We build end-of-line equipment for food and household-goods packers. Many of our customers still stack cartons by hand, which hurts backs and holds up the packing line. We need a gantry palletizing machine that takes closed cartons from the packing conveyor, stacks them on wooden pallets, feeds its own empty pallets and hands full ones to a forklift.

It is a middle-priced product. Cost matters, but so does repair by a plant's own fitters with parts they can buy locally. It stands indoors in cardboard dust and works two shifts. The site supplies the fence, light curtains and outer stop buttons.

| Need | Target or limit |
|---|---|
| Volume | 40 machines a year |
| Cartons | 400 x 300 mm, up to 250 mm high |
| Packing conveyor | 795 mm above floor; cartons arrive end-on, within 30 mm of its front guide |
| Rate | 18 cartons a minute, ten to a layer |
| One layer | up to 150 kg; 1,200 x 950 to 1,300 x 1,000 mm |
| Pallet | wooden block type, 1,300 x 1,000 x 125 mm, about 25 kg |
| Load on pallet | up to 1,500 kg and 1,400 mm high |
| Pallets held | 10 empty, 2 full |
| Room | 8.5 x 7.0 m floor, 3.8 m height |
| Machine mass | 5,000 kg at most |
| Supply | 380 V three-phase, 12 kW installed motor power; air at 6 bar |
| Duty | 4,000 hours a year |
| Maintenance | anything hoisted can be locked mechanically for work beneath it |

## Design

**Thirty-three seconds for a layer**

Eighteen cartons a minute is 3.3 s each, or 33.3 s for a layer of ten. A gripper that places single cartons would travel about 4 m per carton, there and back, with perhaps 2.3 s left after gripping and releasing. That means fast axes and servo drives. If I move whole layers, ordinary gear motors at 0.42 m/s will do.

The layer could form high up while the pallet sinks below it. But a full load tops out at about 2.0 m, so every carton would climb 1.2 m and the hoist would carry 1,525 kg. I form the layer at the conveyor's 795 mm and hoist only the layer, 150 kg, on a platform.

A 400 x 300 carton fills 1,200 x 1,000 mm as two rows of three and one of four, so some cartons must turn. A swinging arm holds back a corner while the rollers carry the carton round. The rotary actuator's 24 Nm on a 135 mm arm gives 178 N, against 88 N of drag on a 15 kg carton at a friction of 0.6.

The row pusher makes two 600 mm strokes and one of 2,505 mm, out and back: 7,410 mm at 420 mm/s is 17.6 s. That leaves 15.7 s for ten cartons, or about 640 mm of belt for each. It fits, but ramps will eat into it.

**Hoisting the platform**

A single column at one side would carry (645 + 150) kg x 9.81 x 0.98 m = 7.6 kNm of sideways tilt; 645 kg is my estimate for the platform. Two columns, 1,960 mm between centres, take that away and leave the pallet's path open.

Lifting 795 kg at 0.42 m/s takes 3.3 kW before worm losses. That calls for a 5.5 kW motor and brings the machine to 12.25 kW, over the limit. So each column holds a 220 x 220 x 600 mm steel counterweight of 228 kg. The remaining 339 kg needs 3.3 kN and 1.4 kW, and a braked 3 kW worm gear motor gives 5.45 kN. The weights cost 456 kg of the mass limit. The empty platform stays heavier than they are, so its chains stay tight.

One 50 mm shaft turns both hoist sprockets. At full load the far side takes 142 Nm, which twists the shaft by 0.0057 rad, or 0.5 mm at the chain. That keeps the platform level without a second motor. Each 16B chain carries 3.9 kN, or 8.9 kN with half the motor's 10 kN peak added on top, and breaks at 60 kN.

The layer hangs 995 mm in front of the chains, and I put the platform's own centre about 505 mm in front. With rollers 370 mm apart in height, each column's rollers press with (6,330 x 505 + 1,472 x 995) / 370 / 2 = 6.3 kN. On a 52 mm roller that bears on the rail over 20.5 mm of its width, that is about 660 MPa of contact pressure, over 400,000 times a year. Soft steel would wear into a groove, so the rails are C45, induction hardened and ground to 39.5 mm square. Six 10 mm spring pins per rail take the side load, and the M8 screws only clamp. The column is a 280 x 250 x 8 mm box because the weight runs inside it; the roller couple stresses it by only a few MPa.

**Letting go of the layer**

The platform comes down round the stack with its floor open, takes the layer on its rear deck and rises. The floor shuts above the stack, the layer is pushed on to it and squared, and the floor slides away. A single sliding plate would travel over a metre and drag the whole layer one way. Two halves travel 525 mm each, and their drags cancel. One chain loop per side moves both, one half on the upper run and one on the lower. Open, they clear a 1,000 mm load by 35 mm a side.

Each half is 3 mm stainless sheet on three 40 x 20 x 2 mm tubes. If the middle tube takes half of its half layer, 370 N x 1,398 mm / 8 = 65 Nm, or 45 MPa, with 5 mm of sag.

The layer pusher is a rake that swings up 80° so that cartons can pass beneath. Its lowest corner is then 300 mm above the deck, which leaves 50 mm over a 250 mm carton. Down, it becomes the fourth squaring side; air cylinders with 150 mm of stroke push the other three plates. Two 63 mm cylinders pull with 1,680 N each at 123 mm, or 413 Nm. Sliding a full layer takes 883 N, and the trolley's drive gives 1,450 N.

**Pallets in, pallets out**

Three strands of 10B chain slide on acetal strips. A full pallet drags 1,525 x 9.81 x 0.2 = 3.0 kN, which at the sprocket's 81 mm is 242 Nm; the 0.75 kW drive gives 270 Nm. Two short conveyors after the stacking place hold one full pallet each. The last has no guide rail on the near side, so the forklift can enter. The outer chains of the first conveyor run on back through the magazine, which saves a drive and a gap.

In the magazine, a 100 mm cylinder lifts the stack off four fingers. They open, then close in the second pallet, and the table lays the first one on the chains. Ten pallets and the table weigh about 300 kg, or 2.9 kN, against 4.7 kN at 6 bar. A finger carries 613 N, or 1,226 N if a warped pallet rests on only two opposite ones; at up to 229 mm that is 280 Nm. A 45 x 10 mm section would reach about 370 MPa, above yield, so the fingers are 15 mm thick, in S355 with a wide bend, and reach 166 MPa. Swinging into the second pallet, they clear its bottom boards by 16 mm and its deck by 12 mm. Each closed finger rests on an M12 bolt, so the stack does not load the air cylinder. The bolt sits 85 mm above the finger's shaft. With the stack on two fingers it pushes with 2.8 kN, and the shaft bends under 356 Nm: 230 MPa, and about 300 MPa beside the pin's hole. Both shafts are therefore quenched and tempered C45, which yields at 430 MPa.

**Made forty times a year**

Forty machines don't pay for moulds or castings. Frames are laser-cut S235, bent on a press brake and welded, with sawn tube for legs and ties. Inside bend radii are at least 1.25 times the thickness from 3 mm up. Welded frames stray, so the lift rollers have eccentric studs, shaft bearings come in bolt-on housings and the conveyors stand on levelling feet. Shafts are ground C45, with standard keys under the sprockets; the belt pulleys' shafts are S355. The pulleys are turned with a 0.5 mm crown to keep the belt central. Bearings, chains, gear motors, cylinders and inverters are catalogue parts.

One cable chain on the right column brings power, signals and air to the platform's junction box and valve island. A small one feeds the rake.

The pallet line goes down first, then the columns, with rails and weights in them. The platform is lowered between them, then the crossbeam, shaft and chains go on, and two nuts under each of its chain anchor blocks level the platform. The carton line and cabinet follow. Conveyor drive shafts lift out through slots in the beams.

**Check against the brief**

- Rate: to be tested; the carton table is the bottleneck. Its cycle with ramps, and the pause for a pallet change, must be worked out first.
- Cartons: height met. Turning is to be tested, and it relies on cartons arriving near the front guide.
- Layer: 150 kg met by calculation. The squaring plates cover 1,050 x 850 to 1,300 x 1,000 mm: met.
- Load: 1,500 kg to be tested; at a friction of 0.2 the conveyor drive has only about a tenth in hand, above 0.22 it needs a larger motor and inverter, and the frames are still to be load tested. At the top of the working lift, the lowest cable loop clears a 1,400 mm load by about 215 mm: met.
- Pallets held: two full, met. Ten empty, to be tested with warped pallets: by calculation the fingers and their shafts don't yield even if two opposite fingers carry the whole stack, but fatigue at the shafts' pin holes is still to be worked out.
- Room: about 7.3 x 6.25 m, and 3,386 mm to the top of the hoist motor: met.
- Mass: estimated at 4,200 kg; to be weighed.
- Supply: 9.75 kW of motors against 12 kW, all run from 380 V, and cylinders sized at 6 bar: met.
- Duty: to be tested, once I have worked out the lives of lift rollers, chains, worm gears and platform welds at about 430,000 layers a year.
- Dust: a fan blows filtered air into the cabinet, and the junction boxes are IP65; chains and photo eyes are to be tested in dust.
- Repair: the wearing parts are mostly catalogue parts; whether plants can buy them locally is a question for the buyer, not yet answered.
- Locking: M20 screws hold the platform at every 100 mm of lift from 900 to 1,400 mm. With 3.9 kN at 22 mm each bends to about 180 MPa, in grade 8.8: met for the platform. The counterweights can be pinned only at 900 mm, so chain work is done there. A weight's 2.2 kN, at most 60 mm from the screw's boss, bends it to about 280 MPa: met. The magazine's lift table has check valves, but they are no mechanical lock, so two 35 mm steel bars go beneath it. With the table fully raised, they are pushed through both aprons from outside and given a quarter turn, so that the pins in their ends can't pass back; then the table is let down on to them. They are sized for the load's 2.9 kN plus the cylinder's 4.7 kN, or 7.6 kN: 1.9 kN at each end, 208 mm from the apron, bends them to 94 MPa: met. Otherwise they lie in two cradles on the magazine's top rail.
- Price: not costed; the parts list has to be priced.

Weak spots remain. With 140 mm cartons the rake holds 1,160 N against the front plate's 1,170 N, so the clamped collars must end that plate's stroke. Above a lift of 1,480 mm the rake must stay in front of the crossbeam; only the controller sees to that, and the hard-wired interlock it needs isn't in the model yet. No catch stops the platform if both chains, the hoist shaft or its worm gear fail; switches only stop the hoist when a chain goes slack. If one breaks, the other carries 7.8 kN, or 17.8 kN with the motor's whole peak, of the 60 kN that it can take. The missing catch stays open: before release it must be designed in, or a risk assessment must show that the hoist is safe without it. Nobody may go beneath the raised platform until its M20 screws are in, or beneath the magazine's raised table until it rests on its two bars. The machine must not run without the site's fence.

design.py (build123d, millimetres) builds the pieces and their assembly, and ends with product, the parts list, where each made piece names the folder of its shop programs. Its other words: bodies: what moves as one, the first standing still; joins: how the copies of a body hold; joints: a tree, each at 0 in the pose drawn; stops: copies that meet at the end of a range; loops: pins that close a linkage; couples: gears, screws, belts and cables; cables: drawn only; order: each copy with the way it comes from, and how far; show: about six seconds of the product at work; stands: false if it is held, hung or bolted down; mounted: what a wall, door or bench holds; yearly: how many are made in a year; spec: the ratings, loads, sizes and flows of such a product; drives: what moves each axis; tools: tool points with their payload. Part 1 of 6:

FILE: design.py
"""Two-column low-level layer palletizer. X runs along the pallet line, Y through the portal; the origin lies under the stacking place."""
import math
from collections import namedtuple
from contextlib import contextmanager

from build123d import *


# ---- Stock and fits
S235, S355, C45, DC01, INOX = "mild steel S235", "structural steel S355", "steel C45", "steel DC01", "stainless steel 304"
GREEN, RED, DARK_RED, BLUE, TEAL = "#35dd8a paint", "#f53c14 paint", "#b01810 paint", "#1445b4 paint", "#1b6fa6 paint"
IVORY, GREY, DARK, ZINC, BLACKENED, BRIGHT = "#ecebe2 paint", "#b4c4c4 paint", "#16222a paint", "zinc steel", "blackened steel", "stainless steel"
FIT, LEAD_IN, SHAFT_LEAD = 0.04, 1, 0.4  # a shaft's clearance in its hubs, and the chamfers on turned and on ground ends
CLEAR = {5: 5.5, 6: 6.6, 8: 9, 10: 11, 12: 13.5, 14: 15.5, 16: 17.5, 20: 22}
RIVET = {5: 7, 6: 9, 8: 11}  # holes for rivet nuts
KEYS = {25: (8, 7, 4, 36), 35: (10, 8, 5, 40), 50: (14, 9, 5.5, 45)}  # DIN 6885 by shaft: width, height, depth in the shaft, length
SMALL_SHAFT, CONVEYOR_SHAFT, HOIST_SHAFT = 25, 35, 50
HEAVY_WALL, RIB_WALL, SINK_D = 4, 2, 11.6
PIN_D, HUB, HUB_WIDE = 8, 50, 45
CRANK, CRANK_T, LUG_LONG, LUG_WIDE, LUG_T, EYE_WIDE = 100, 15, 110, 40, 20, 16
PAD, PAD_T, LEG_Z = 60, 12, 107  # tapped pad under each leg

# ---- Bought units
Chain = namedtuple("Chain", "pitch roller plate inner outer tooth")
CHAIN_10B, CHAIN_16B = Chain(15.875, 10, 15, 12, 18, 8), Chain(25.4, 16, 21, 20, 31.8, 16)  # ISO 606
LINK_PIN, LINK_PIN_LONG, LINK_INSIDE = 8.28, 36.1, 25.6  # ISO 606 16B-1: the pin, and the room between the outer plates
ANCHOR_BOLT, ANCHOR_NECK, ANCHOR_SHANK, ANCHOR_DEEP = 16, 20, 120, 40
SPROCKET_HUB, IDLER_HALF = 22, 18
CARRY_TEETH, DRIVEN_TEETH, MOTOR_TEETH, SLIDE_TEETH, ROLLER_TEETH, HOIST_TEETH = 32, 25, 19, 17, 11, 21
Bearing = namedtuple("Bearing", "name bore seat centre base bolt holes")
UCF207 = Bearing("Conveyor bearing", 35, 72, 19, 15, 12, [(u, v) for u in (-46, 46) for v in (-46, 46)])
UCF210 = Bearing("Hoist bearing", 50, 90, 22, 18, 14, [(u, v) for u in (-55.5, 55.5) for v in (-55.5, 55.5)])
UCFL205 = Bearing("Oval bearing", 25, 52, 16, 13, 14, [(0, -49.5), (0, 49.5)])
UCP205 = Bearing("Pillow bearing", 25, 52, 0, 15, 10, [(0, -52.5), (0, 52.5)])
PILLOW_HIGH = 36.5
Worm = namedtuple("Worm", "bore offset half wide face circle screw motor_d reach")
WORM_63, WORM_100 = Worm(25, 63, 70, 52, 66, 95, 8, 140, 430), Worm(50, 100, 110, 76, 100, 165, 10, 196, 521)
GEAR_FOOT, GEAR_FEET = 100, [(u, v) for u in (-70, 70) for v in (25, 135)]
Ram = namedtuple("Ram", "bore side pitch screw stroke long reach")
ROD_WH, ROD_EXTENSION = 37, 45  # the rod's shoulder from the face of an ISO 15552 cylinder of 50 bore, and what is ordered on top
SQUARING_RAM, TABLE_RAM = Ram(50, 65, 46.5, 8, 150, 256, ROD_WH + ROD_EXTENSION), Ram(100, 115, 89, 10, 300, 365, 36)  # ISO 15552 and ISO 21287 faces
Clevis = namedtuple("Clevis", "name bore rod stroke shut")
FINGER_CLEVIS, STOP_CLEVIS, RAKE_CLEVIS = Clevis("Finger", 40, 16, 60, 200), Clevis("Stop", 40, 16, 25, 224), Clevis("Rake", 63, 20, 160, 316)
FORK_WIDE, FORK_DEEP, PIVOT_D, PIVOT_BUSH = 30, {1: 21, -1: 48}, 12, 14  # the rod has a long fork, 12 x 48, for the crank to lean into
TRACK_ROLLER, LIFT_ROLLER, STUD_WASHER, FITTING, SPIGOT = 35, 52, 5.5, 20, (40, 25)
ROLLER_FLANGE, TREAD, SIDE_PLAY = 45, (4, 26), 2  # a track roller's flange, its tread from the stud's shoulder, and the flange's room to the track
ECCENTRIC = (24, 18)  # the collar of a KRE52
BUSH_D, BUSH_LONG, BUSH_FLANGE, BUSH_HOLES = 32, 80, 8, 21.5
SENSOR_D, SENSOR_BARREL, SENSOR_LONG, SENSOR_GAP, BUTTON_D = 18, 46, 58, 3, 22
BOX, BOX_EARS, GLANDS, GLAND_LONG = (200, 120, 100), 112, (-38, 0, 38), 28
VALVES, VALVE_EARS = (150, 80, 60), 85

# ---- Pallet line
PALLET, PALLET_BOARD = (1300, 1000, 125), 18
STRAND_Y, WEB_OFFSET = 475, 55
BEAM_Z, BEAM_HIGH, BEAM_FLANGE, BEAM_T = 270, 178, 75, 6
SPARE_HOLES = {11: [(540, 410), (540, 325), (760, 385), (760, 305), (815, 340), (930, 340), (985, 340), (1415, 320), (1490, 320)], 25: [(875, 340)]}
LINE_HALF = STRAND_Y + WEB_OFFSET
SHORT_BEAM, LONG_BEAM, SECTION_GAP, LINE_X = 1355, 2995, 5, -1210
AXLE_Z, DRIVE_IN, IDLER_IN, FLANGE_CUT = 385, 100, 120, 215
LEG, WIDE_LEG, TIE, TUBE_WALL = 60, 100, 50, 3
LEG_Y, LOW_TIE_Z = LINE_HALF - LEG / 2, 155
FIRST_LEG, MOTOR_BAY, STACK_LEGS = 78, 440, (690, 1733)
STAY_D, STAY_Z, STAY_IN, STACK_STAY = 27, 406, 345, 2070
STRIP_WIDE, STRIP_T, STRIP_SCREWS, STRIP_SUNK = 24, 8, (30, 80), 2
STRIP_CHANNEL, RETURN_RAIL = (30, 15, 2.5), 20
TAKE_UP, TAKE_UP_T, TAKE_UP_BOLTS, TAKE_UP_TRAVEL, BOSS_D, BOSS_BORE = 100, 12, 70, 24, 36, 16.5
JACK_X, JACK, JACK_T, JACK_SCREWS = 107.5, 25, 20, 34
SPLICE_WIDE, SPLICE_T, SPLICE_Z, SPLICE_BOLTS = 64, 5, (305, 475), [(u, z) for u in (-18, 18) for z in (325, 420)]
BRIDGE_ROLLER_D, BRIDGE_ROLLER_Z = 28, 459
MOTOR_IN, MOTOR_CHAIN_Y, MOTOR_FACE_Y, MOTOR_PLATE_T = 285, -250, -215, 8
RAIL_D, RAIL_WALL, RAIL_Y, RAIL_Z, RAIL_FLARE, RAIL_TIP, RAIL_BEND = 34, 2.5, 529, 513, 6, 200, 150
LONG_RAIL, SHORT_RAIL = 2470, 920  # straight lengths between the flared ends
BRACKET_T, BRACKET_TIP, BRACKET_Z, BRACKET_BOLTS = 5, 45, (292, 436), [(-32, 325), (-32, 412)]
LONG_BRACKETS, SHORT_BRACKETS = (630, 1480, 2530), (405, 705, 1005)
GUARD_HALF, GUARD_OUT, GUARD_Z, GUARD_FOOT, GUARD_RELIEF, GUARD_T = 250, 112, (95, 520), 286, 18, 2
STOP_X, STOP_Z, STOP_ARM_Y, STOP_CRANK_Y, STOP_SWING = 413, 392, 300, -130, 18
STOP_PIVOT, STOP_PINS = (428.5, STOP_CRANK_Y, 200), (-STOP_ARM_Y, STOP_CRANK_Y + CRANK_T / 2, STOP_ARM_Y)
LINE_BOX = (-830, 362)
PALLET_EYE_IN, PALLET_EYE_Y = (300, 1200), 27  # pallet sensors from the end of a short and of a long beam

# ---- Magazine
MAG_X, MAG_HALF, MAG_Y, MAG_POST, MAG_Z = -1910, 705, 620, 80, (167, 1315)
MAG_IN = MAG_HALF - MAG_POST
MAG_RAIL, MAG_TOP_Z, MAG_MID_Z, MAG_LOW_Z, MAG_SILL = 40, 1285, 905, 435, 100
GUIDE_Y, GUIDE_WIDE, GUIDE_T, GUIDE_Z = {-1: (-130, 440), 1: (-290, 280)}, 100, 8, (680, 1330, 1475)
TALL_X, TALL_Y, TALL_D, TALL_Z, TALL_LONG, TALL_LEAN, TALL_BEND, TALL_TIP = 465, 560, 60, 480, 1130, 20, 180, 135
WING_T, WING_Z, WING_OUT = 5, (945, 1390), 200
APRON_Y, APRON_T, APRON_TOP, APRON_STILES = 600, 10, 690, ((-365, 90), (60, 140))
STACK_GUIDE_X, STACK_GUIDE_Z, STACK_PLAY = {-1: (-450, -30, 500), 1: (-380, 380)}, (490, 740), 10
ROCK_Z, ROCK_BEARING, ROCK_SWING = 585, 565, 30
FINGER_X, FINGER_T, FINGER_UP, FINGER_REACH = 290, 15, 220, 196
FINGER_STOP, FINGER_STOP_Z = 12, 670  # the bolt that a closed finger rests on
BRIDGE_TOP, BRIDGE_HALF, BRIDGE_T = 400, 160, 6
LIFT_TABLE, LIFT_TABLE_T, TABLE_RAISED = (1100, 780, 50), 6, 70
PROP_X, PROP_Z, PROP_PIN = 200, 662, 607  # the bars that hold the raised table: their holes in the aprons, and their end pins from the middle
PROP_CRADLE, PROP_CRADLE_X, PROP_Y, PROP_APART = (110, 40, 40), 300, 645, 56  # where they lie when not in use
MAG_GUARD_Z, MAG_GUARD_OUT, MAG_GUARD_SCREWS = (186, 640, 690, 750), 100, (712, 736)

# ---- Portal
COLUMN_X, COLUMN_Y, COLUMN_WIDE, COLUMN_DEEP, COLUMN_T, COLUMN_TOP = 980, 1155, 280, 250, 8, 2770
BASE, BASE_T, BASE_Y, ANCHORS = (420, 800), 20, -115, [(u, v) for u in (-175, 175) for v in (-365, 365)]
LEVELLERS = [(u, v) for u in (-175, 175) for v in (-305, 305)]
HOIST_Y, HOIST_Z, HOIST_LINKS, HOIST_ROW_D = 1080, 2865, 91, 14
COVER_WIDE, COVER_T, COVER_SCREW_Y, COVER_EDGE, COVER_LAP = 210, 2, (-85, 0, 85), 18, 35
COVERS = {"Short": (245, (2518, 2270)), "Medium": (350, (1850, 1400, 270)), "Long": (560, (910,))}  # height, and the heights of their middles
GUIDE_RAIL, GUIDE_RAIL_GROUND, GUIDE_RAIL_Y, GUIDE_RAIL_Z, RAIL_SCREW_Z = 40, 39.5, 85, (360, 2640), range(400, 2640, 440)
RAIL_GRIP, RAIL_SEAT, RAIL_TIE, RAIL_TIE_Z = 27, 15, (12, 25), 2615
RAIL_PIN_D, RAIL_PIN_LONG, RAIL_PIN_Z = 10, 45, [z + math.copysign(40, sum(GUIDE_RAIL_Z) / 2 - z) for z in RAIL_SCREW_Z]
RATING_PLATE, RATING_PLATE_AT = (50, 60, 1), (-885, 1545)
HEAD_T, HEAD_FRONT, HEAD_Z, HEAD_BOLTS = 12, 932, (2645, 3005), [(y, z) for y in (-78, -26, 26, 78) for z in (2670, 2705, 2740)]
CROSSBEAM, CROSSBEAM_WALL, CROSSBEAM_Y, CROSSBEAM_Z = (120, 200), 6, 1220, 2905
HOOD_T, HOOD_LOW, HOOD_SCREW_X = 3, 2835, (-700, -235, 235, 700)
HOUSING_SCREW_Y, HOUSING_SCREW_Z = (965, 1245), (2820, 2970)
WEIGHT, WEIGHT_TOP, SHOE_T, SHOE_PLAY, SHOE_SCREWS = (220, 220, 600), 2540, 8, 1.5, 160
LIFT_RANGE, LIFT_SPEED, SHOW_LIFT = (-140, 1670), 420, 1170  # from buffer to buffer; the controller works from -120 to 1570
BUFFER_D, BUFFER_HIGH, BUFFER_X = 40, 30, 793
SAFETY_PIN_D, SAFETY_PIN_LONG, SAFETY_PIN_Z, SOCKET_DEEP = 20, 80, 1610, 35
LOCK_Y, LOCK_Z, LOCK_TAB_T, LOCK_LIFTS = 1315, 1950, 25, range(900, 1401, 100)  # the platform can be pinned at each of these lifts, the weights at the first
LADDER_X, LADDER_NOTCH = 855, (34, 26)
LIMIT_X, LIMIT_Y, LIMIT_Z = 860, 1350, (420, 545, 1445, 2165, 2275)  # lower final limit, lower creep zone, service height, upper creep zone, upper final limit
FLAG_X, FLAG_Z, FLAG, TAB_WIDE, TAB_LONG = 850, 620, (25, 150), 70, 70
CLEAT, CLEAT_T, CLEAT_X, CLEAT_Z = (90, 32, 40), 5, 1038, (650, 1650, 2000)
AIR_SET_X, AIR_SET_Z, AIR_SET_EARS = 1185, 1100, 38
DRAG_X, DRAG_WIDE, DRAG_THICK, DRAG_WALL, DRAG_PITCH, DRAG_PIN, DRAG_SCREW, DRAG_FOOT = 1070, 60, 36, 3, 65, 14, 18, 55
DRAG_STOOL, DRAG_BRACKET_END, DRAG_PLAY = 112, 1145, 2
DRAG_UP, DRAG_ROUND, DRAG_DOWN = 23, 6, 13  # links in the fixed run, the bend and the moving run

# ---- Platform
SIDE_X, SIDE_Z, SIDE_HIGH, SIDE_FLANGE, SIDE_T = 780, 770, 240, 65, 6
FRONT_Y, FRONT_T, FRONT_TOP, REAR_Y = -752, 8, 1120, 2230
SIDE_TOP = SIDE_Z + SIDE_HIGH
LIGHT_D, LIGHT_X, LIGHT_Z = 50, (245, 370, 495, 620), (846, 973)
FRONT_BOLT_X, FRONT_BOLT_Z, HOSE_Z = 745, (845, 890, 935, 980), 1050
HOSE_HOLE, TRAY_HALF, TRAY_Y, TRAY_Z, TRAY_SCREW_X = 34, 660, -558, 1016, (210, 610)
DUCT, DUCT_X, DUCT_Z, DUCT_ARM_Y = (40, 70), 945, 1075, (-150, 380)
CROSS_MEMBER, CROSS_MEMBER_Y = 60, (1180, 1700, 2200)
RIB, DECK_RIB_X, DECK_HALF, DECK_FRONT, DECK_T = (40, 20), (-600, -200, 200, 600), 670, 548, 3
ARCH_Y, ARCH_FOOT, ARCH_TOP = 2085, 880, 1225
PLATFORM_BOX, PLATFORM_VALVES, VALVE_COVER_SCREWS = (-115, 822), (560, 880), 135
OVERTRAVEL, CREEP_ZONE = 25, 70  # from a pusher's working end on to its buffers, and back to the switch that slows it
STRIPPER_SWITCHES = [(-400, 870), (75, 870)]  # they see the front chain lug for its last 55 mm
DECK_EYES, STACK_EYE = [(800, 850), (2190, 850)], (-750, 200)  # a layer on the deck, a carton across the gap to the table, and the top of the stack
CARRIAGE_T, CARRIAGE_Y, CARRIAGE_Z, LIFT_ROLLER_Z = 15, (945, 1370), (510, 1105), (560, 930)
WEAR_SCREW_D, WEAR_SCREW_LONG, WEAR_SCREW_Z, WEAR_PLAY = 20, 40, (640, 847), 0.7
ANCHOR_T, ANCHOR_Z, ANCHOR_HIGH, ANCHOR_BLOCK = 20, 1000, 120, (40, 40, 50)
SLACK_TAB_X, SLACK_NOTCH = 935, 30
SHAFT_Y, STRIPPER_Z, TROLLEY_Z, DRIVE_PLATE_T, DRIVE_WINDOW, SHAFT_WAY = -680, 925, 1066, 12, (126, 96), 34
STRIPPER_CHAIN_X, STRIPPER_IDLER_Y, TROLLEY_CHAIN_X, TROLLEY_IDLER_Y = 744, 1408, 762, 2154
CHEEK_T = 10
CHEEK_X = SIDE_X - SIDE_FLANGE - SIDE_PLAY - TREAD[0] - CHEEK_T
STRIPPER_Y, STRIPPER_HALF, STRIPPER_TOP, STRIPPER_RIBS = (10, 545), 695, 766, (35, 278, 520)
STRIPPER_STROKE, STRIPPER_RANGE = 525, (-8, 545)  # what the controller uses, and from buffer to buffer
KEEPER, KEEPER_END = (55, 8), 1120
FRONT_ROLLERS, REAR_ROLLERS = (-165, 100), (215, 510)
CHAIN_LUG, CHAIN_LUG_LONG, CHAIN_LUG_SCREWS = (60, 40, 8), 60, [(-16, -24), (16, -24)]
ATTACHMENT_HOLES = [(15.9, s * CHAIN_10B.pitch / 2) for s in (-1, 1)]  # ISO 606 bent attachment, from the chain's middle
FRONT_RAM_Z, ROD_D, ROD_LONG, ROD_SPREAD, YOKE = 880, 20, 400, 110, (280, 40, 20)
SQUARING_T, SQUARING_Z, FRONT_PLATE, FRONT_SPACER = 3, (772, 1000), (1280, 35), (80, 40, 1000)
SIDE_PLATE, SIDE_PLATE_Z, FLARE = (840, 20), 815, (12, 45)  # a flare falls back 12 in 45
COLLAR_D, COLLAR_LONG, COLLAR_PAD = 40, 15, 8
TRACK, TRACK_X = (30, 40, 4), 750
RAKE_Y, RAKE_Z, RAKE_ARM_X, RAKE_SWING, RAKE_BEARING_X, BEARING_SHELF = 686, 1210, (-430, 0, 430), 80, 724, 136
RAKE_ARM, RAKE_BLADE_Z, RAKE_BLADE_T = (45, 15, 415), (800, 950), 6
RAKE_CRANK, RAKE_LEAD, RAKE_CRANK_X, RAKE_PIVOT_Z, RAKE_LUG_T = 130, 30, 662, -50, 25
TROLLEY_WORK, TROLLEY_ROLLERS, TROLLEY_TIE, TROLLEY_TIE_AT, TROLLEY_LUG = (-215, 1220), (-400, 60), 40, (95, 25), -10
HOSE_CHAIN, HOSE_CHAIN_X, HOSE_CHAIN_Y, HOSE_CHAIN_END, HOSE_CHAIN_IN = (30, 16), 735, 1200, 36, 8
HOSE_CHAIN_SCREWS = [(-8, 0), (8, 0)]
END_STOP, END_STOP_BOLT, STOP_BUFFER, STOP_BUFFER_Z = (25, 40, 30), 12, (25, 15), 18

# ---- Carton line
CARTON_Z = 795
TABLE_X, TABLE_Y, TABLE_Z, TABLE_T, TABLE_LIP = 730, (2240, 5160), (470, 790), 6, 36
TABLE_HOLES = [(y, 762) for y in range(3000, 3701, 100)]
TABLE_LEG, TABLE_LEG_Y, TABLE_LEG_Z, BEARER_Y = 100, (2330, 3560, 4560), 140, (2450, 2830, 3400, 3790, 4430)
TRESTLE_HALF, TRESTLE_T = 635, 4
LANE_Y, LANE_HALF = 4110, 300
ROLLER_D, ROLLER_PITCH, ROLLER_CHAIN_Y = 60, 100, 4385
ROW_ROLLERS, TURN_ROLLERS = range(-600, 601, ROLLER_PITCH), range(770, 1401, 105)
ROLLER_SHELF_Z, SNUB_X, SNUB_Z, SNUB_TRAVEL, TRANSFER_PLATE = 645, 112, 594, 40, (40, 4)
PUSHER_CHAIN_X, PUSHER_SHAFT_Y, PUSHER_IDLER_Y, PUSHER_Z, SUPPORT_Y = 650, 5070, 2300, 696, (2650, 3010)
PUSHER_STROKE, PUSHER_ROLLERS, PUSHER_ROLLER_Z, PUSHER_LUG_Y = 2505, (4845, 4985), 766, 4915  # the stroke leaves the layer in front of the rake
BLADE_Y, BLADE_HALF, BLADE_Z, BLADE_LAP, BLADE_STRAP_X, BLADE_STRAP = 4370, 640, (812, 1040), 36, 305, 100
ROW_STOP_X, ROW_STOP_Z, ROW_STOP_HALF, CHAIN_COVER_SCREWS = -652, (700, 880, 960), 240, [(x, 782) for x in (-550, -150, 150, 550)]
INFEED_X, INFEED_LEG_X, HEAD_PULLEY_X, TAIL_PULLEY_X = (740, 2420), (800, 1480, 2250), 1540, 2310
PULLEY_D, PULLEY_WIDE, PULLEY_WALL, BELT_WIDE, BELT_T = 140, 540, 5, 500, 3
CROWN, CROWN_TAPER = 0.5, PULLEY_WIDE / 4  # a pulley's radius falls by so much over this length at each end
BELT_JACK_X, LANE_RAIL_D = 2190, 20
BELT_STOOL, BELT_STOOL_BOLTS = 64, [(u, v) for u in (-40, 40) for v in (-160, -200)]
FENCE_WINDOW, FENCE_WINDOWS = (500, 24), [(x, z) for x in (1040, 1580, 2120) for z in (828, 868)]
FENCE_TOP, FENCE_SCREW_X, FENCE_SCREW_Z, LANE_RAIL_Z, LANE_EYE_Z = 920, (820, 1750, 2030), (740, 705), 892, 840
TURNER_X, TURNER_Y, TURNER_SEAT, TURNER_ARM, TURNER_SWING = 1350, 3745, 730, 135, 90
TURNER_FEET, TURNER_BOLTS, TURNER_HIGH = [(-65, 0), (65, 0)], 36, 80

# ---- Cabinet
CABINET_X, CABINET_Y, CABINET = 1455, 2675, (340, 850, 1650)
CABINET_T, DOOR_DEEP, PLINTH, DOOR_GAP = 2, 20, 100, 2
HINGE_Z, LAMP_Z, START_Z, BUTTON_Y = (300, 1450), 1335, 1200, range(-370, -100, 62)
SCREEN, SCREEN_AT, SWITCH_Y, SWITCH_Z, HANDLE_Y, HANDLE_Z = (250, 230), (170, 1240), 345, (1285, 1235, 1185), 80, 795
FAN, OUTLET_AT, BEACON_AT = 165, (180, 1525), (250, 105)
FAN_AT, ISOLATOR_X, ISOLATOR_PLATE, ISOLATOR_SCREWS, ISOLATOR_SHAFT = (180, 330), 80, 66, [(0, -24), (0, 24)], 8
PLINTH_SLOTS, ROOF_CAP, ROOF_CAP_AT = [(195, z) for z in (25, 40, 55)], (130, 130, 25), (92, -325)
FASCIA, FASCIA_AT = (380, 260, 1), (220, 1240)
PANEL, PANEL_Z, PANEL_T, STANDOFF, PANEL_SCREWS = (700, 1400), 920, 3, 30, [(y, z) for y in (-330, 330) for z in (240, 1600)]
STANDOFF_D, SLOT_PITCH = 25, 20
DEVICES = {  # width, height, depth, modules, and places on the mounting plate
    "Terminal strip": (600, 50, 65, 22, [(0, 300)]),
    "Inverter": (80, 150, 140, 1, [(y, 520) for y in (-210, -105, 0, 105, 210)] + [(y, 780) for y in (-75, 20, 115, 210)]),
    "Hoist inverter": (110, 170, 160, 1, [(-195, 780)]),
    "Contactor": (55, 90, 95, 3, [(-215, 1020), (-145, 1020)]),
    "Safety relay": (45, 100, 115, 2, [(-70, 1020)]),
    "Brake relay bank": (220, 80, 70, 10, [(120, 1020)]),
    "Controller": (300, 100, 85, 5, [(-80, 1230)]),
    "Control breaker": (45, 85, 75, 3, [(112, 1230)]),
    "Power supply": (90, 125, 115, 1, [(190, 1230)]),
    "Isolator": (90, 130, 85, 3, [(200, 1440)]),
    "Breaker bank": (320, 85, 75, 6, [(-70, 1440)]),
    "Braking resistor": (260, 50, 35, 1, [(0, 1570)]),
    "Wiring duct": (480, 36, 60, 24, [(0, z) for z in (385, 648, 915, 1125, 1335)]),
}
ENTRY, FLOOR_DUCT, FLOOR_DUCT_LONG, MAINS_DUCT_LONG = (190, 62), (200, 70), 560, 220
ENTRY_SLOT, ENTRY_X, CABLE_RAIL, CABLE_RAIL_AT, EARTH_AT, ANCHOR_LUG = (90, 480), 70, (16, 25), (24, 0, 190), (370, 145), (80, 60)
DOOR_POST, POST_SCREWS, CAM_LONG, CAM_T, SPINDLE, HINGE_OUT, DOOR_SWING = (90, 28), [(-17, -20), (-17, 20)], 42, 3, 8, 7, 120
LINE_DUCT, COLUMN_DUCT, TRUNK_X, TRUNK_Y = (-700, -130), (820, 1500), 500, (680, 1242, 1804)
HINGE_SCREWS = [(u, v) for u in (-14, 9) for v in (-18, 18)]


# ======== Features ========
X, Y, Z = Vector(1, 0, 0), Vector(0, 1, 0), Vector(0, 0, 1)
PLANES = {"x": (Plane.YZ, X), "y": (Plane.XZ, Y), "z": (Plane.XY, Z)}
CUT, BOTH, MIDDLE = Mode.SUBTRACT, (-1, 1), [(0, 0)]
PIECES = {}


def piece_name(function):
    return function.__name__[5:].replace("_", " ").capitalize()


def made(material, finish, **more):
    """Lists a piece that the shop makes."""
    def listed(function):
        PIECES[piece_name(function)] = {"folder": function.__name__[5:], "material": material, "finish": finish, **more}
        return function
    return listed


def bought(sold_as, finish, material="steel", **more):
    """Lists a standard part or a unit."""
    def listed(function):
        PIECES[piece_name(function)] = {"bought": sold_as, "finish": finish, "material": material, **more}
        return function
    return listed


def thread(d, start, end, male=False, pitch=None):
    coarse = {5: 0.8, 6: 1, 8: 1.25, 10: 1.5, 12: 1.75, 16: 2, 20: 2.5}
    return {"male": male, "d": d, "pitch": pitch or coarse[d], "from": list(start), "to": list(end)}


def pitch_radius(teeth, chain=CHAIN_10B):
    return round(chain.pitch / 2 / math.sin(math.pi / teeth), 1)


def bend_radius(t):
    return t if t < 3 else 1.25 * t


def about(points, u, v):
    return [(u + a, v + b) for a, b in points]


def square(pitch):
    return [(a * pitch / 2, b * pitch / 2) for a in BOTH for b in BOTH]


def level(bearing):
    """A flange bearing's bolts, along and up."""
    return [(v, u) for u, v in bearing.holes]


def worm_holes(worm):
    return square(worm.circle * math.sqrt(0.5))


def outline(points, radius=0):
    with BuildSketch() as sketch:
        turn = sum(a[0] * b[1] - a[1] * b[0] for a, b in zip(points, points[1:] + points[:1]))
        Polygon(*(points if turn > 0 else points[::-1]), align=None)
        if radius:
            fillet(sketch.vertices(), radius)
    return sketch.sketch


def discs(d, points=MIDDLE):
    with BuildSketch() as sketch:
        with Locations(*points):
            Circle(d / 2)
    return sketch.sketch


def slots(apart, d, points=MIDDLE, angle=0):
    with BuildSketch() as sketch:
        with Locations(*points):
            SlotCenterToCenter(apart, d, rotation=angle)
    return sketch.sketch


def panes(wide, high, points=MIDDLE, radius=0):
    with BuildSketch() as sketch:
        with Locations(*points):
            RectangleRounded(wide, high, radius) if radius else Rectangle(wide, high)
    return sketch.sketch


def hexagon(flats):
    with BuildSketch() as sketch:
        RegularPolygon(flats / 2, 6, major_radius=False)
    return sketch.sketch


def box_section(wide, high, wall=TUBE_WALL):
    with BuildSketch() as sketch:
        RectangleRounded(wide, high, 2 * wall)
        RectangleRounded(wide - 2 * wall, high - 2 * wall, wall, mode=CUT)
    return sketch.sketch


def angle_section(wide, high, wall):
    return outline([(0, 0), (wide, 0), (wide, wall), (wall, wall), (wall, high), (0, high)])


def folded(points, t, tightest=0):
    """The section of a sheet that is bent along the points; the metal lies to their left."""
    face = [Vector(p) for p in points]
    ways = [(b - a).normalized() for a, b in zip(face, face[1:])]
    sides = [Z.cross(way) for way in ways[:1] + ways + ways[-1:]]
    back = [p + (m + n) * t / (1 + m.dot(n)) for p, m, n in zip(face, sides, sides[1:])]
    with BuildSketch() as sketch:
        Polygon(*face, *back[::-1], align=None)
        for k in range(1, len(face) - 1):
            left = ways[k - 1].cross(ways[k]).Z > 0
            for corner, outside in ((face[k], left), (back[k], not left)):
                fillet(sketch.vertices().sort_by_distance(corner)[0], max(bend_radius(t), tightest * t) + t * outside)
    return sketch.sketch


def runs(wheels, grow=0):
    """The straight runs of a band round wheels (u, v, radius), which are listed anticlockwise; one outside the loop has a negative radius."""
    found = []
    for (u0, v0, r0), (u1, v1, r1) in zip(wheels, wheels[1:] + wheels[:1]):
        turn = math.atan2(v1 - v0, u1 - u0) - math.acos((r0 - r1) / math.hypot(u1 - u0, v1 - v0))
        out = Vector(math.cos(turn), math.sin(turn))
        found.append((Vector(u0, v0) + out * (r0 + grow), Vector(u1, v1) + out * (r1 + grow)))
    return found


def band(wheels, thick):
    with BuildSketch() as sketch:
        for grow, mode in ((thick / 2, Mode.ADD), (-thick / 2, CUT)):
            straight = runs(wheels, grow)
            with BuildLine():
                for (a, b), (c, _) in zip(straight, straight[1:] + straight[:1]):
                    Line(a, b)
                    TangentArc(b, c, tangent=b - a)
            make_face(mode=mode)
    return sketch.sketch


def prism(axis, sketch, start, end, mode=Mode.ADD):
    """Extrudes a sketch along an axis; the sketch's coordinates are the other two, in the order x, y, z."""
    plane, way = PLANES[axis]
    extrude(Pos(way * min(start, end)) * plane.location * sketch, abs(end - start), dir=way, mode=mode)


def block(x0, x1, y0, y1, z0, z1, mode=Mode.ADD):
    prism("z", panes(abs(x1 - x0), abs(y1 - y0), [((x0 + x1) / 2, (y0 + y1) / 2)]), z0, z1, mode)


def holes(axis, d, points, start, end):
    prism(axis, discs(d, points), start, end, CUT)


def blind_holes(wall, mouths, way):
    """Drilled holes that enter against way; wall lists (radius, z) from the mouth down."""
    radius, end = wall[-1]
    section = outline([(0, 0), *wall, (0, end - 0.6 * radius)])
    for mouth in mouths:
        revolve(Plane(mouth, z_dir=way).location * Plane.XZ.location * section, Axis(mouth, way), mode=CUT)


def blind_taps(d, deep, mouths, way):
    """Tapped holes, drilled five pitches deeper."""
    core, pitch = {5: (4.2, 0.8), 6: (5, 1), 16: (14, 2)}[d]
    blind_holes([(d / 2, 0), (d / 2, -deep), (core / 2, -deep), (core / 2, -deep - 5 * pitch)], mouths, way)


def turned(profile, mode=Mode.ADD):
    """Revolves a profile of (radius, z) about Z."""
    revolve(Plane.XZ * outline(profile), Axis.Z, mode=mode)


def tube(wide, high, long, wall=TUBE_WALL):
    with BuildPart() as part:
        prism("z", box_section(wide, high, wall), -long / 2, long / 2)
    return part.part


def pipe(d, wall, long):
    with BuildPart() as part:
        Cylinder(d / 2, long)
        Hole(d / 2 - wall)
    return part.part


def bar(wide, high, long):
    with BuildPart() as part:
        Box(wide, high, long)
    return part.part


def pan(wide, deep, high, t):
    """A sheet with its face at z = 0 and four edges folded down."""
    relief = bend_radius(t) + 2 * t
    with BuildPart() as part:
        for axis, across, along in (("y", wide / 2, deep / 2), ("x", deep / 2, wide / 2)):
            prism(axis, folded([(across, -high), (across, 0), (-across, 0), (-across, -high)], t), relief - along, along - relief)
    return part.part


def shaft_profile(d, start, end):
    r = (d - FIT) / 2
    return [(r - SHAFT_LEAD, start), (r, start + SHAFT_LEAD), (r, end - SHAFT_LEAD), (r - SHAFT_LEAD, end)]


def shaft(d, start, end, keys=(), pins=()):
    """A shaft along Z, with keyways on its +X side and pin holes along X."""
    wide, _, deep, long = KEYS[d]
    with BuildPart() as part:
        turned([(0, start), *shaft_profile(d, start, end), (0, end)])
        if keys:
            prism("x", slots(long - wide, wide, [(0, z) for z in keys], 90), d / 2 - deep, d, CUT)
        if pins:
            holes("x", PIN_D, [(0, z) for z in pins], -d, d)
    return part.part


def bent_pipe(d, wall, legs, angle, radius):
    """A pipe that starts at the origin along X and bends toward Y by the angle between its straight legs."""
    with BuildPart() as part:
        with BuildLine() as path:
            leg = Line((0, 0), (legs[0], 0))
            for long in legs[1:]:
                arc = JernArc(leg @ 1, leg % 1, radius, angle)
                leg = Line(arc @ 1, arc @ 1 + (arc % 1) * long)
        with BuildSketch(Plane.YZ):
            Circle(d / 2)
            Circle(d / 2 - wall, mode=CUT)
        sweep(path=path.line)
    return part.part


# ---- Sizes that follow from the chains and bearings
CARRY_R, SLIDE_R, HOIST_R = pitch_radius(CARRY_TEETH), pitch_radius(SLIDE_TEETH), pitch_radius(HOIST_TEETH, CHAIN_16B)
CHAIN_TOP = AXLE_Z + CARRY_R + CHAIN_10B.plate / 2
RUN_IN, RUN_OUT = SLIDE_R - CHAIN_10B.plate / 2, SLIDE_R + CHAIN_10B.plate / 2
KEY_IN = SPROCKET_HUB / 2
LIFT_TABLE_Z = BRIDGE_TOP - BRIDGE_T + TABLE_RAM.reach + TABLE_RAISED + YOKE[2] + LIFT_TABLE_T
STACK_PICK = TABLE_RAM.stroke - TABLE_RAISED - PALLET[2]  # the table's lift at which the fingers swing freely in the second pallet
FRONT_LUG_Z, REAR_LUG_Z, TROLLEY_LUG_Z = (z - 2 * FIT for z in (STRIPPER_Z - RUN_OUT, STRIPPER_Z + RUN_IN, TROLLEY_Z + RUN_IN))
SUPPORT_Z = PUSHER_Z - RUN_OUT - SMALL_SHAFT / 2
COLUMN_IN, COLUMN_OUT = COLUMN_X - COLUMN_WIDE / 2, COLUMN_X + COLUMN_WIDE / 2
COLUMN_FRONT, COLUMN_BACK = COLUMN_Y - COLUMN_DEEP / 2, COLUMN_Y + COLUMN_DEEP / 2
LIFT_ROLLER_Y = GUIDE_RAIL_Y - GUIDE_RAIL_GROUND / 2 - LIFT_ROLLER / 2 - 0.05  # set by turning the rollers' eccentric studs
LIFT_STUDS = [(COLUMN_Y + s * LIFT_ROLLER_Y, z) for s in BOTH for z in LIFT_ROLLER_Z]
WEAR_SCREWS = [(COLUMN_Y + s * GUIDE_RAIL_Y, z) for s in BOTH for z in WEAR_SCREW_Z]
WEIGHT_EYE_Z = WEIGHT_TOP - ANCHOR_DEEP + ANCHOR_SHANK + ANCHOR_NECK
PLATFORM_EYE_Z = 2 * HOIST_Z - WEIGHT_EYE_Z - (HOIST_LINKS - HOIST_TEETH / 2) * CHAIN_16B.pitch
SLACK_SWITCH_Z = PLATFORM_EYE_Z + CHAIN_16B.pitch
DRIVE_FACE = SIDE_X + DRIVE_PLATE_T
RAKE_TIP = (-RAKE_CRANK * math.sin(math.radians(RAKE_LEAD)), -RAKE_CRANK * math.cos(math.radians(RAKE_LEAD)))
RAKE_PINS = RAKE_ARM_X + (-RAKE_CRANK_X, RAKE_CRANK_X)
DRAG_KNEE = 180 / DRAG_ROUND
DRAG_R = DRAG_PITCH / 2 / math.sin(math.radians(DRAG_KNEE / 2))
DRAG_BEND_Z = DUCT_Z + DRAG_FOOT + DRAG_DOWN * DRAG_PITCH
DRAG_FIXED_Z = DRAG_BEND_Z - DRAG_UP * DRAG_PITCH
ANCHOR_Y, DRAG_Y = HOIST_Y - HOIST_R, COLUMN_FRONT - DRAG_STOOL - DRAG_THICK / 2 - DRAG_R
DUCT_END = DRAG_Y - DRAG_R - DRAG_THICK / 2
RAKE_PIVOT = RAKE_TIP[0] - math.sqrt(RAKE_CLEVIS.shut ** 2 - (RAKE_PIVOT_Z - RAKE_TIP[1]) ** 2)
ROLLER_Z, PULLEY_Z = CARTON_Z - ROLLER_D / 2, CARTON_Z - BELT_T - PULLEY_D / 2
BEARER_TOP = TABLE_Z[0] + TABLE_T + TIE
PUSHER_HALF = TABLE_X - TABLE_LIP - SIDE_PLAY - TREAD[0] - CHEEK_T
TABLE_DECK_HALF = PUSHER_HALF - 2 * SIDE_PLAY
PUSHER_RANGE, TROLLEY_RANGE = (-PUSHER_STROKE - OVERTRAVEL, OVERTRAVEL), (TROLLEY_WORK[0] - OVERTRAVEL, TROLLEY_WORK[1] + OVERTRAVEL)
STOP_REACH = TRACK_ROLLER / 2 + STOP_BUFFER[1] + END_STOP[1] - END_STOP_BOLT  # from a roller on the buffer to the end stop's bolt
PUSHER_STOPS = [roller + end + s * STOP_REACH for roller, end, s in zip(PUSHER_ROLLERS, PUSHER_RANGE, BOTH)]
TROLLEY_STOPS = [RAKE_Y + roller + end + s * STOP_REACH for roller, end, s in zip(TROLLEY_ROLLERS, TROLLEY_RANGE, BOTH)]
STRIPPER_STOPS = [roller + end + s * STOP_REACH for roller, end, s in zip(REAR_ROLLERS, STRIPPER_RANGE, BOTH)]
STRIPPER_STOP_X, PUSHER_STOP_X = (x + END_STOP[0] / 2 for x in (SIDE_X - SIDE_FLANGE, TABLE_X - TABLE_LIP - SIDE_PLAY))
PUSHER_SWITCHES = [(y, PUSHER_ROLLER_Z - 4) for y in (PUSHER_ROLLERS[0] - PUSHER_STROKE + CREEP_ZONE, PUSHER_ROLLERS[1] - CREEP_ZONE)]
TROLLEY_SWITCH_Y = [RAKE_Y + end + s * (BEARING_SHELF / 2 - CREEP_ZONE) for end, s in zip(TROLLEY_WORK, BOTH)]
HOSE_CHAIN_MOVING_Y = RAKE_Y + TROLLEY_LUG + CHAIN_LUG_LONG / 2 - HOSE_CHAIN_IN
TURN_MIDDLE, SNUBS = (TURN_ROLLERS[0] + TURN_ROLLERS[-1]) / 2, [(s * SNUB_X, SNUB_Z) for s in BOTH]
PUSHER_LUG, PUSHER_LUG_Z = PUSHER_HALF - PUSHER_CHAIN_X + 11, PUSHER_Z + RUN_OUT + 2 * FIT
LANE_IN = LANE_HALF - TRESTLE_T
(ISOLATOR_Y, ISOLATOR_Z), = DEVICES["Isolator"][-1]


# ======== Pieces that all units share ========
def foot_pad(wide, deep):
    with BuildPart() as part:
        prism("z", panes(wide, deep, radius=6), 0, PAD_T)
        Hole(16 / 2)
    return part.part


@made(S235, GREEN)
def make_tapped_pad():
    return foot_pad(PAD, PAD)


@made(S235, GREEN)
def make_wide_pad():
    return foot_pad(WIDE_LEG, LEG)


@made(S235, ZINC)
def make_crank():
    with BuildPart() as part:
        prism("z", discs(HUB), 0, CRANK_T)
        prism("z", slots(CRANK, 30, [(0, CRANK / 2)], 90), 0, CRANK_T)
        Hole(SMALL_SHAFT / 2)
        holes("z", 10, [(0, CRANK)], 0, CRANK_T)
        holes("x", PIN_D, [(0, CRANK_T / 2)], -HUB, HUB)
    return part.part


@made(S235, GREEN)
def make_cylinder_lug():
    with BuildPart() as part:
        prism("z", discs(LUG_WIDE), -LUG_T, 0)
        block(0, LUG_LONG, -LUG_WIDE / 2, LUG_WIDE / 2, -LUG_T, 0)
        Hole(10 / 2)
    return part.part


@made(S235, ZINC)
def make_hub_block():
    with BuildPart() as part:
        Box(HUB, HUB, HUB_WIDE)
        Hole(SMALL_SHAFT / 2)
        holes("x", PIN_D, MIDDLE, -HUB, HUB)
    return part.part


@made(S235, ZINC)
def make_end_stop():
    wide, long, high = END_STOP
    with BuildPart() as part:
        prism("z", panes(wide, long, [(0, long / 2 - END_STOP_BOLT)]), -high, 0)
        Hole(10 / 2)
        blind_taps(6, 12, [(0, long - END_STOP_BOLT, -STOP_BUFFER_Z)], Y)
    return part.part


@made(S235, ZINC)
def make_chain_lug():  # takes the chain's attachment link
    with BuildPart() as part:
        prism("y", angle_section(*CHAIN_LUG), -CHAIN_LUG_LONG / 2, CHAIN_LUG_LONG / 2)
        holes("x", 8, [(y, -z) for y, z in CHAIN_LUG_SCREWS], 0, CHAIN_LUG[2])
        holes("z", 5, [(x - CHEEK_X - CHEEK_T - u, v) for x in (STRIPPER_CHAIN_X, TROLLEY_CHAIN_X) for u, v in ATTACHMENT_HOLES], 0, CHAIN_LUG[2])
        holes("z", 5, about(HOSE_CHAIN_SCREWS, HOSE_CHAIN_X - CHEEK_X - CHEEK_T, HOSE_CHAIN_IN - CHAIN_LUG_LONG / 2), 0, CHAIN_LUG[2])
    return part.part


def idler_boss(long):
    r = BOSS_D / 2
    with BuildPart() as part:
        turned([(BOSS_BORE / 2, 0), (r - LEAD_IN, 0), (r, LEAD_IN), (r, long - LEAD_IN), (r - LEAD_IN, long), (BOSS_BORE / 2, long)])
    return part.part


@made(INOX, BRIGHT, threads=[thread(16, (k * ROD_SPREAD, 0, 0), (k * ROD_SPREAD, 0, YOKE[2]), pitch=1.5) for k in (-1, 0, 1)])
def make_yoke_bar():
    with BuildPart() as part:
        prism("z", panes(*YOKE[:2]), 0, YOKE[2])
        with GridLocations(ROD_SPREAD, 0, 3, 1):
            Hole(16 / 2)
    return part.part


@made("hardened shaft steel", "steel", threads=[thread(16, (0, 0, 0), (0, 0, YOKE[2]), male=True, pitch=1.5)])
def make_guide_rod():
    r = (ROD_D - FIT) / 2
    with BuildPart() as part:
        turned([(0, -ROD_LONG), (r - LEAD_IN, -ROD_LONG), (r, LEAD_IN - ROD_LONG), (r, 0), (6.8, 0), (6.8, 3), (8, 3), (8, YOKE[2] - 2), (7, YOKE[2] - 1), (0, YOKE[2] - 1)])
    return part.part


# ======== Pallet line ========
def conveyor_beam(long, side):
    """A channel from x = 0 with the outer face of its web at y = 0; side is near, middle or far."""
    top, drive, stacking = BEAM_Z + BEAM_HIGH, long - DRIVE_IN, long == LONG_BEAM
    with BuildPart() as part:
        prism("x", folded([(BEAM_FLANGE, top), (0, top), (0, BEAM_Z), (BEAM_FLANGE, BEAM_Z)], BEAM_T), 0, long)
        prism("y", panes(2 * FLANGE_CUT, 36, [(0, top), (long, top)]), 0, BEAM_FLANGE, CUT)  # room for the sprockets
        for start in (0, long - FLANGE_CUT + BEAM_T):
            block(start, start + FLANGE_CUT - BEAM_T, 0, BEAM_T, top - 18, top)
        prism("y", panes(30, 20, [(0, top), (long, top)]), 0, BEAM_T, CUT)  # room for the bridge roller
        prism("y", slots(100, 40, [(drive, AXLE_Z + 50)], 90), 0, BEAM_T, CUT)  # the drive shaft drops in here
        holes("y", CLEAR[UCF207.bolt], about(UCF207.holes, drive, AXLE_Z), 0, BEAM_T)  # UCF207 face
        holes("y", STAY_D + 0.4, [(STACK_STAY if stacking else STAY_IN, STAY_Z), (long - STAY_IN, STAY_Z)], 0, BEAM_T)
        holes("z", 5, [(long / 2 + x, WEB_OFFSET) for x in strip_screws(long)], top - BEAM_T, top)
        if side == "middle" or not stacking:
            prism("y", slots(TAKE_UP_TRAVEL, BOSS_D + 1, [(IDLER_IN, AXLE_Z)]), 0, BEAM_T, CUT)
            prism("y", slots(TAKE_UP_TRAVEL, CLEAR[10], about(square(TAKE_UP_BOLTS), IDLER_IN, AXLE_Z)), 0, BEAM_T, CUT)
            holes("y", CLEAR[8], [(IDLER_IN + JACK_X, AXLE_Z + s * JACK_SCREWS) for s in BOTH], 0, BEAM_T)
        holes("y", CLEAR[10], [(u - SECTION_GAP / 2 if u > 0 else long + SECTION_GAP / 2 + u, z) for u, z in SPLICE_BOLTS], 0, BEAM_T)
        if side != "middle":
            holes("y", CLEAR[8], [(x + u * (-1 if side == "far" else 1), z) for x in (LONG_BRACKETS if stacking else SHORT_BRACKETS) for u, z in BRACKET_BOLTS], 0, BEAM_T)
        if stacking:
            holes("y", 32, [(STOP_X - LINE_X, STOP_Z)], 0, BEAM_T)
        if stacking and side != "middle":
            holes("y", CLEAR[UCFL205.bolt], about(level(UCFL205), STOP_X - LINE_X, STOP_Z), 0, BEAM_T)  # UCFL205 face
            holes("y", 6, [(LINE_BOX[0] - LINE_X + s * (BOX_EARS if side == "near" else VALVE_EARS), LINE_BOX[1]) for s in BOTH], 0, BEAM_T)
        if stacking and side == "near":
            for d, points in SPARE_HOLES.items():
                holes("y", d, about(points, -LINE_X, 0), 0, BEAM_T)
        if side == ("middle" if stacking else "near"):  # the short near beam is the middle one too
            holes("z", SENSOR_D, [(long - PALLET_EYE_IN[stacking], PALLET_EYE_Y)], top - BEAM_T, top)
        if side == "far":
            mirror(about=Plane.XZ, mode=Mode.REPLACE)
    return part.part


@made(S235, GREEN)
def make_short_beam():
    return conveyor_beam(SHORT_BEAM, "near")


@made(S235, GREEN)
def make_short_far_beam():
    return conveyor_beam(SHORT_BEAM, "far")


@made(S235, GREEN)
def make_long_near_beam():
    return conveyor_beam(LONG_BEAM, "near")


@made(S235, GREEN)
def make_long_middle_beam():
    return conveyor_beam(LONG_BEAM, "middle")


@made(S235, GREEN)
def make_long_far_beam():
    return conveyor_beam(LONG_BEAM, "far")


def strip_screws(beam):
    """A wear strip is screwed down only where the chain runs onto it, and grows freely along its channel."""
    return [FLANGE_CUT + x - beam / 2 for x in STRIP_SCREWS]


def wear_strip(beam):
    with BuildPart() as part:
        prism("z", panes(beam - 2 * FLANGE_CUT, STRIP_WIDE), -STRIP_T, 0)
        with Locations(*[(x, 0) for x in strip_screws(beam)]):
            CounterSinkHole(CLEAR[5] / 2, SINK_D / 2 + STRIP_SUNK, counter_sink_angle=90)
    return part.part


@made("acetal (POM)", "#1d3a2c plastic")
def make_short_wear_strip():
    return wear_strip(SHORT_BEAM)


@made("acetal (POM)", "#1d3a2c plastic")
def make_long_wear_strip():
    return wear_strip(LONG_BEAM)


def strip_channel(beam):
    (wide, high, wall), half = STRIP_CHANNEL, beam / 2 - FLANGE_CUT
    with BuildPart() as part:
        block(-half, half, -wide / 2, wide / 2, 0, high)
        block(-half, half, wall - wide / 2, wide / 2 - wall, wall, high, CUT)
        holes("z", CLEAR[5], [(x, 0) for x in strip_screws(beam)], 0, wall)
    return part.part


@made(S235, GREEN)
def make_short_strip_channel():  # its walls hold the wear strip and guide the chain
    return strip_channel(SHORT_BEAM)


@made(S235, GREEN)
def make_long_strip_channel():
    return strip_channel(LONG_BEAM)


@made(S235, GREEN)
def make_return_rail():  # carries the slack run of a long chain
    return tube(RETURN_RAIL, RETURN_RAIL, LONG_BEAM - 2 * FLANGE_CUT, RIB_WALL)


@made(S235, GREEN)
def make_conveyor_leg():
    return tube(LEG, LEG, BEAM_Z - LEG_Z)


@made(S235, GREEN)
def make_wide_leg():
    return tube(WIDE_LEG, LEG, BEAM_Z - LEG_Z)


@made(S235, GREEN)
def make_cross_tie():
    return tube(TIE, TIE, 2 * LEG_Y - LEG)


@made(S235, GREEN)
def make_side_tie():
    return tube(TIE, TIE, MOTOR_BAY - WIDE_LEG - LEG / 2)


@made(S235, GREEN)
def make_beam_stay():
    return pipe(STAY_D, TUBE_WALL, 2 * LINE_HALF)


@made(S235, GREEN)
def make_motor_hanger():
    bay = MOTOR_BAY - WIDE_LEG / 2
    with BuildPart() as part:
        prism("z", panes(bay - TIE, 270, [(MOTOR_IN - MOTOR_BAY + bay / 2, 125)]), 0, MOTOR_PLATE_T)
        prism("z", slots(20, CLEAR[10], GEAR_FEET), 0, MOTOR_PLATE_T, CUT)
    return part.part


@made(S235, ZINC)
def make_take_up_plate():
    with BuildPart() as part:
        prism("z", panes(TAKE_UP, TAKE_UP, radius=3), 0, TAKE_UP_T)
        holes("z", CLEAR[10], square(TAKE_UP_BOLTS), 0, TAKE_UP_T)
        Hole(BOSS_BORE / 2)
    return part.part


@made(S235, ZINC)
def make_take_up_boss():
    return idler_boss(WEB_OFFSET - IDLER_HALF)


@made(S235, ZINC)
def make_jack_block():
    with BuildPart() as part:
        prism("z", panes(JACK, TAKE_UP), 0, JACK_T)
        holes("z", CLEAR[8], [(0, s * JACK_SCREWS) for s in BOTH], 0, JACK)
        holes("x", 10, [(0, 10)], -JACK, JACK)
    return part.part


def splice(low, top):
    prism("y", panes(SPLICE_WIDE, top - low, [(0, (low + top) / 2)], 6), -SPLICE_T, 0)
    holes("y", CLEAR[10], SPLICE_BOLTS, -SPLICE_T, 0)


@made(S235, ZINC)
def make_splice_plate():
    with BuildPart() as part:
        splice(*SPLICE_Z)
        holes("y", CLEAR[8], [(0, BRIDGE_ROLLER_Z)], -SPLICE_T, 0)
    return part.part


@made(S235, ZINC)
def make_low_splice_plate():
    with BuildPart() as part:
        splice(SPLICE_Z[0], BRIDGE_ROLLER_Z - BRIDGE_ROLLER_D / 2 - SPLICE_T)
    return part.part


CARRY_HUBS = [(-STRAND_Y, 1), (0, 1), (STRAND_Y, -1)]


@made(C45, "steel")
def make_conveyor_shaft():
    return shaft(CONVEYOR_SHAFT, -LINE_HALF - 47, LINE_HALF + 47, [y + s * KEY_IN for y, s in CARRY_HUBS + [(MOTOR_CHAIN_Y, 1)]])

@made(S235, RED)
def make_rail_bracket():
    low, shoulder = BRACKET_Z
    out = RAIL_Y - LINE_HALF
    with BuildPart() as part:
        prism("z", folded([(0, -46), (0, 0), (-50, 0)], BRACKET_T), low, shoulder)
        prism("x", outline([(-46, low), (-22, low), (-46, low + 35)]), -BRACKET_T, 0, CUT)
        block(-BRACKET_T, 0, -46, -out - 6, shoulder, RAIL_Z + BRACKET_TIP)
        holes("x", RAIL_D, [(-out, RAIL_Z)], -BRACKET_T, 0)
        holes("y", CLEAR[8], BRACKET_BOLTS, -BRACKET_T, 0)
    return part.part


@made(S235, RED)
def make_long_guide_rail():
    return bent_pipe(RAIL_D, RAIL_WALL, (RAIL_TIP, LONG_RAIL, RAIL_TIP), RAIL_FLARE, RAIL_BEND)


@made(S235, RED)
def make_short_guide_rail():
    return bent_pipe(RAIL_D, RAIL_WALL, (RAIL_TIP, SHORT_RAIL, RAIL_TIP), RAIL_FLARE, RAIL_BEND)


@made(S235, GREEN)
def make_end_guard():  # also the line's end stop: the full pallet runs up against its two flanges
    (low, top), half, relief, t = GUARD_Z, GUARD_HALF, GUARD_RELIEF, BEAM_T
    with BuildPart() as part:
        prism("z", folded([(t, -GUARD_FOOT), (t, -half), (GUARD_OUT, -half), (GUARD_OUT, half), (t, half), (t, GUARD_FOOT)], t), low, top - relief)
        prism("y", folded([(GUARD_OUT, low), (GUARD_OUT, top), (relief, top)], t), relief - half, half - relief)
        for s in BOTH:  # between the bends, the walls and the lid close the top edges
            block(relief, GUARD_OUT - relief, s * (half - t), s * half, top - relief, top)
            block(relief, GUARD_OUT - relief, s * (half - relief), s * (half - t - 0.5), top - t, top)
    return part.part


@made(C45, "steel")
def make_stop_shaft():
    return shaft(SMALL_SHAFT, -LINE_HALF - 44, LINE_HALF + 44, pins=STOP_PINS)


@made(S235, BLACKENED)
def make_stop_arm():
    face = PALLET[0] / 2 - STOP_X + 2
    with BuildPart() as part:
        prism("z", outline([(-HUB / 2, -HUB / 2), (60, -HUB / 2), (face + 40, 40), (face + 40, 130), (face, 130), (face, 75), (60, HUB / 2), (-HUB / 2, HUB / 2)], 8), -CRANK_T / 2, CRANK_T / 2)
        Hole(SMALL_SHAFT / 2)
        holes("y", PIN_D, MIDDLE, -HUB, HUB)
    return part.part


# ======== Magazine ========
@made(S235, GREEN)
def make_magazine_post():
    return tube(MAG_POST, MAG_POST, MAG_Z[1] - MAG_Z[0], HEAVY_WALL)


@made(S235, GREEN)
def make_post_cap():
    with BuildPart() as part:
        prism("z", panes(MAG_POST, MAG_POST, radius=8), 0, 3)
    return part.part


@made(S235, GREEN)
def make_post_pad():
    return foot_pad(MAG_POST, MAG_POST)


@made(S235, GREEN)
def make_magazine_sill():
    return tube(MAG_POST, MAG_SILL, 2 * MAG_Y - MAG_POST, HEAVY_WALL)


@made(S235, GREEN)
def make_magazine_low_rail():
    return tube(TIE, MAG_SILL, 2 * MAG_IN)


@made(S235, GREEN)
def make_magazine_long_rail():
    return tube(TIE, TIE, 2 * MAG_IN)


@made(S235, GREEN)
def make_magazine_end_rail():
    return tube(MAG_RAIL, TIE, 2 * MAG_Y - MAG_POST)


@made(S235, GREEN)
def make_flared_guide():
    low, knee, top = GUIDE_Z
    with BuildPart() as part:
        prism("y", folded([(0, low), (0, knee), (50, top)], GUIDE_T), -GUIDE_WIDE / 2, GUIDE_WIDE / 2)
    return part.part


@made(S235, GREEN)
def make_tall_guide():
    return bent_pipe(TALL_D, HEAVY_WALL, (TALL_LONG, TALL_TIP), TALL_LEAN, TALL_BEND)


@made(S235, GREEN)
def make_magazine_wing():
    low, top = WING_Z
    with BuildPart() as part:
        with BuildSketch(Plane.YZ) as sketch:
            Polygon((0, low), (0, top), (100 - WING_OUT, top), (-WING_OUT, top - 100), (-WING_OUT, low), align=None)
            fillet(sketch.vertices().sort_by_distance((-WING_OUT, low))[0], 70)
        extrude(amount=WING_T / 2, both=True)
    return part.part


@made(S235, GREEN)
def make_magazine_apron():
    with BuildPart() as part:
        block(-MAG_IN, MAG_IN, 0, APRON_T, MAG_LOW_Z + TIE / 2, APRON_TOP)
        for x, wide in APRON_STILES:
            block(x - wide / 2, x + wide / 2, 0, APRON_T, APRON_TOP, MAG_MID_Z - TIE / 2)
        holes("y", 10, [(k * ROCK_BEARING, ROCK_Z + v) for k in (-1, 0, 1) for _, v in UCP205.holes], 0, APRON_T)  # UCP205 faces
        holes("y", FINGER_STOP, [(s * FINGER_X, FINGER_STOP_Z) for s in BOTH], 0, APRON_T)
        holes("y", CONVEYOR_SHAFT + 2, [(s * PROP_X, PROP_Z) for s in BOTH], 0, APRON_T)
        prism("y", slots(HUB - 6, PIN_D + 2, [(s * PROP_X, PROP_Z) for s in BOTH]), 0, APRON_T, CUT)  # lets the props' end pins through while they lie level
    return part.part


@made(S235, GREEN)
def make_stack_guide():  # funnels the stack to within 10 mm of the line's middle, where the fingers reach 49 mm under it or more
    (low, knee), wall, face = STACK_GUIDE_Z, APRON_Y - APRON_T, PALLET[1] / 2 + STACK_PLAY
    with BuildPart() as part:
        prism("x", folded([(wall - GUIDE_T, MAG_MID_Z + 18), (wall - GUIDE_T, MAG_MID_Z - 45), (face, knee), (face, low), (wall, low)], GUIDE_T), -GUIDE_WIDE / 2, GUIDE_WIDE / 2)
    return part.part


@made(C45, "steel")
def make_rock_shaft():  # quenched and tempered, for a stack that rests on two opposite fingers
    return shaft(SMALL_SHAFT, 25 - MAG_IN, MAG_IN - 3, pins=(-FINGER_X, FINGER_X, MAG_IN - LUG_T + CRANK_T / 2))


@made(S355, ZINC)
def make_finger():
    back = -HUB / 2 - FINGER_T
    with BuildPart() as part:
        prism("x", folded([(FINGER_REACH, FINGER_UP), (back, FINGER_UP), (back, -90)], FINGER_T, 2), -HUB_WIDE / 2, HUB_WIDE / 2)
    return part.part


@made(S235, BLUE)
def make_lift_bridge():
    with BuildPart() as part:
        prism("x", folded([(BRIDGE_HALF, BEAM_Z), (BRIDGE_HALF, BRIDGE_TOP), (-BRIDGE_HALF, BRIDGE_TOP), (-BRIDGE_HALF, BEAM_Z)], BRIDGE_T), 20 - MAG_HALF, MAG_HALF - 20)
        ram_holes("z", TABLE_RAM, 0, 0, BRIDGE_TOP - BRIDGE_T, BRIDGE_TOP)
    return part.part


def ram_holes(axis, ram, u, v, start, end):
    """The face of a cylinder between two flanged linear bushings."""
    holes(axis, SPIGOT[0] + 0.5, [(u, v)], start, end)
    holes(axis, CLEAR[ram.screw], about(square(ram.pitch), u, v), start, end)
    holes(axis, BUSH_D + 0.5, [(u + s * ROD_SPREAD, v) for s in BOTH], start, end)
    holes(axis, 5, [(u + s * ROD_SPREAD, v + k * BUSH_HOLES) for s in BOTH for k in BOTH], start, end)


@made(S235, BLUE)
def make_lift_table():
    return pan(*LIFT_TABLE, LIFT_TABLE_T)


@made(C45, "steel")
def make_table_prop():  # for work under the raised table, two go through both aprons and are turned until their end pins stand upright
    return shaft(CONVEYOR_SHAFT, -PROP_PIN - 10, PROP_PIN + 10, pins=(-PROP_PIN, PROP_PIN))


@made(S235, GREEN)
def make_prop_cradle():
    wide, high, long = PROP_CRADLE
    with BuildPart() as part:
        prism("x", folded([(wide / 2, high), (wide / 2, 0), (-wide / 2, 0), (-wide / 2, high)], CLEAT_T), -long / 2, long / 2)
    return part.part
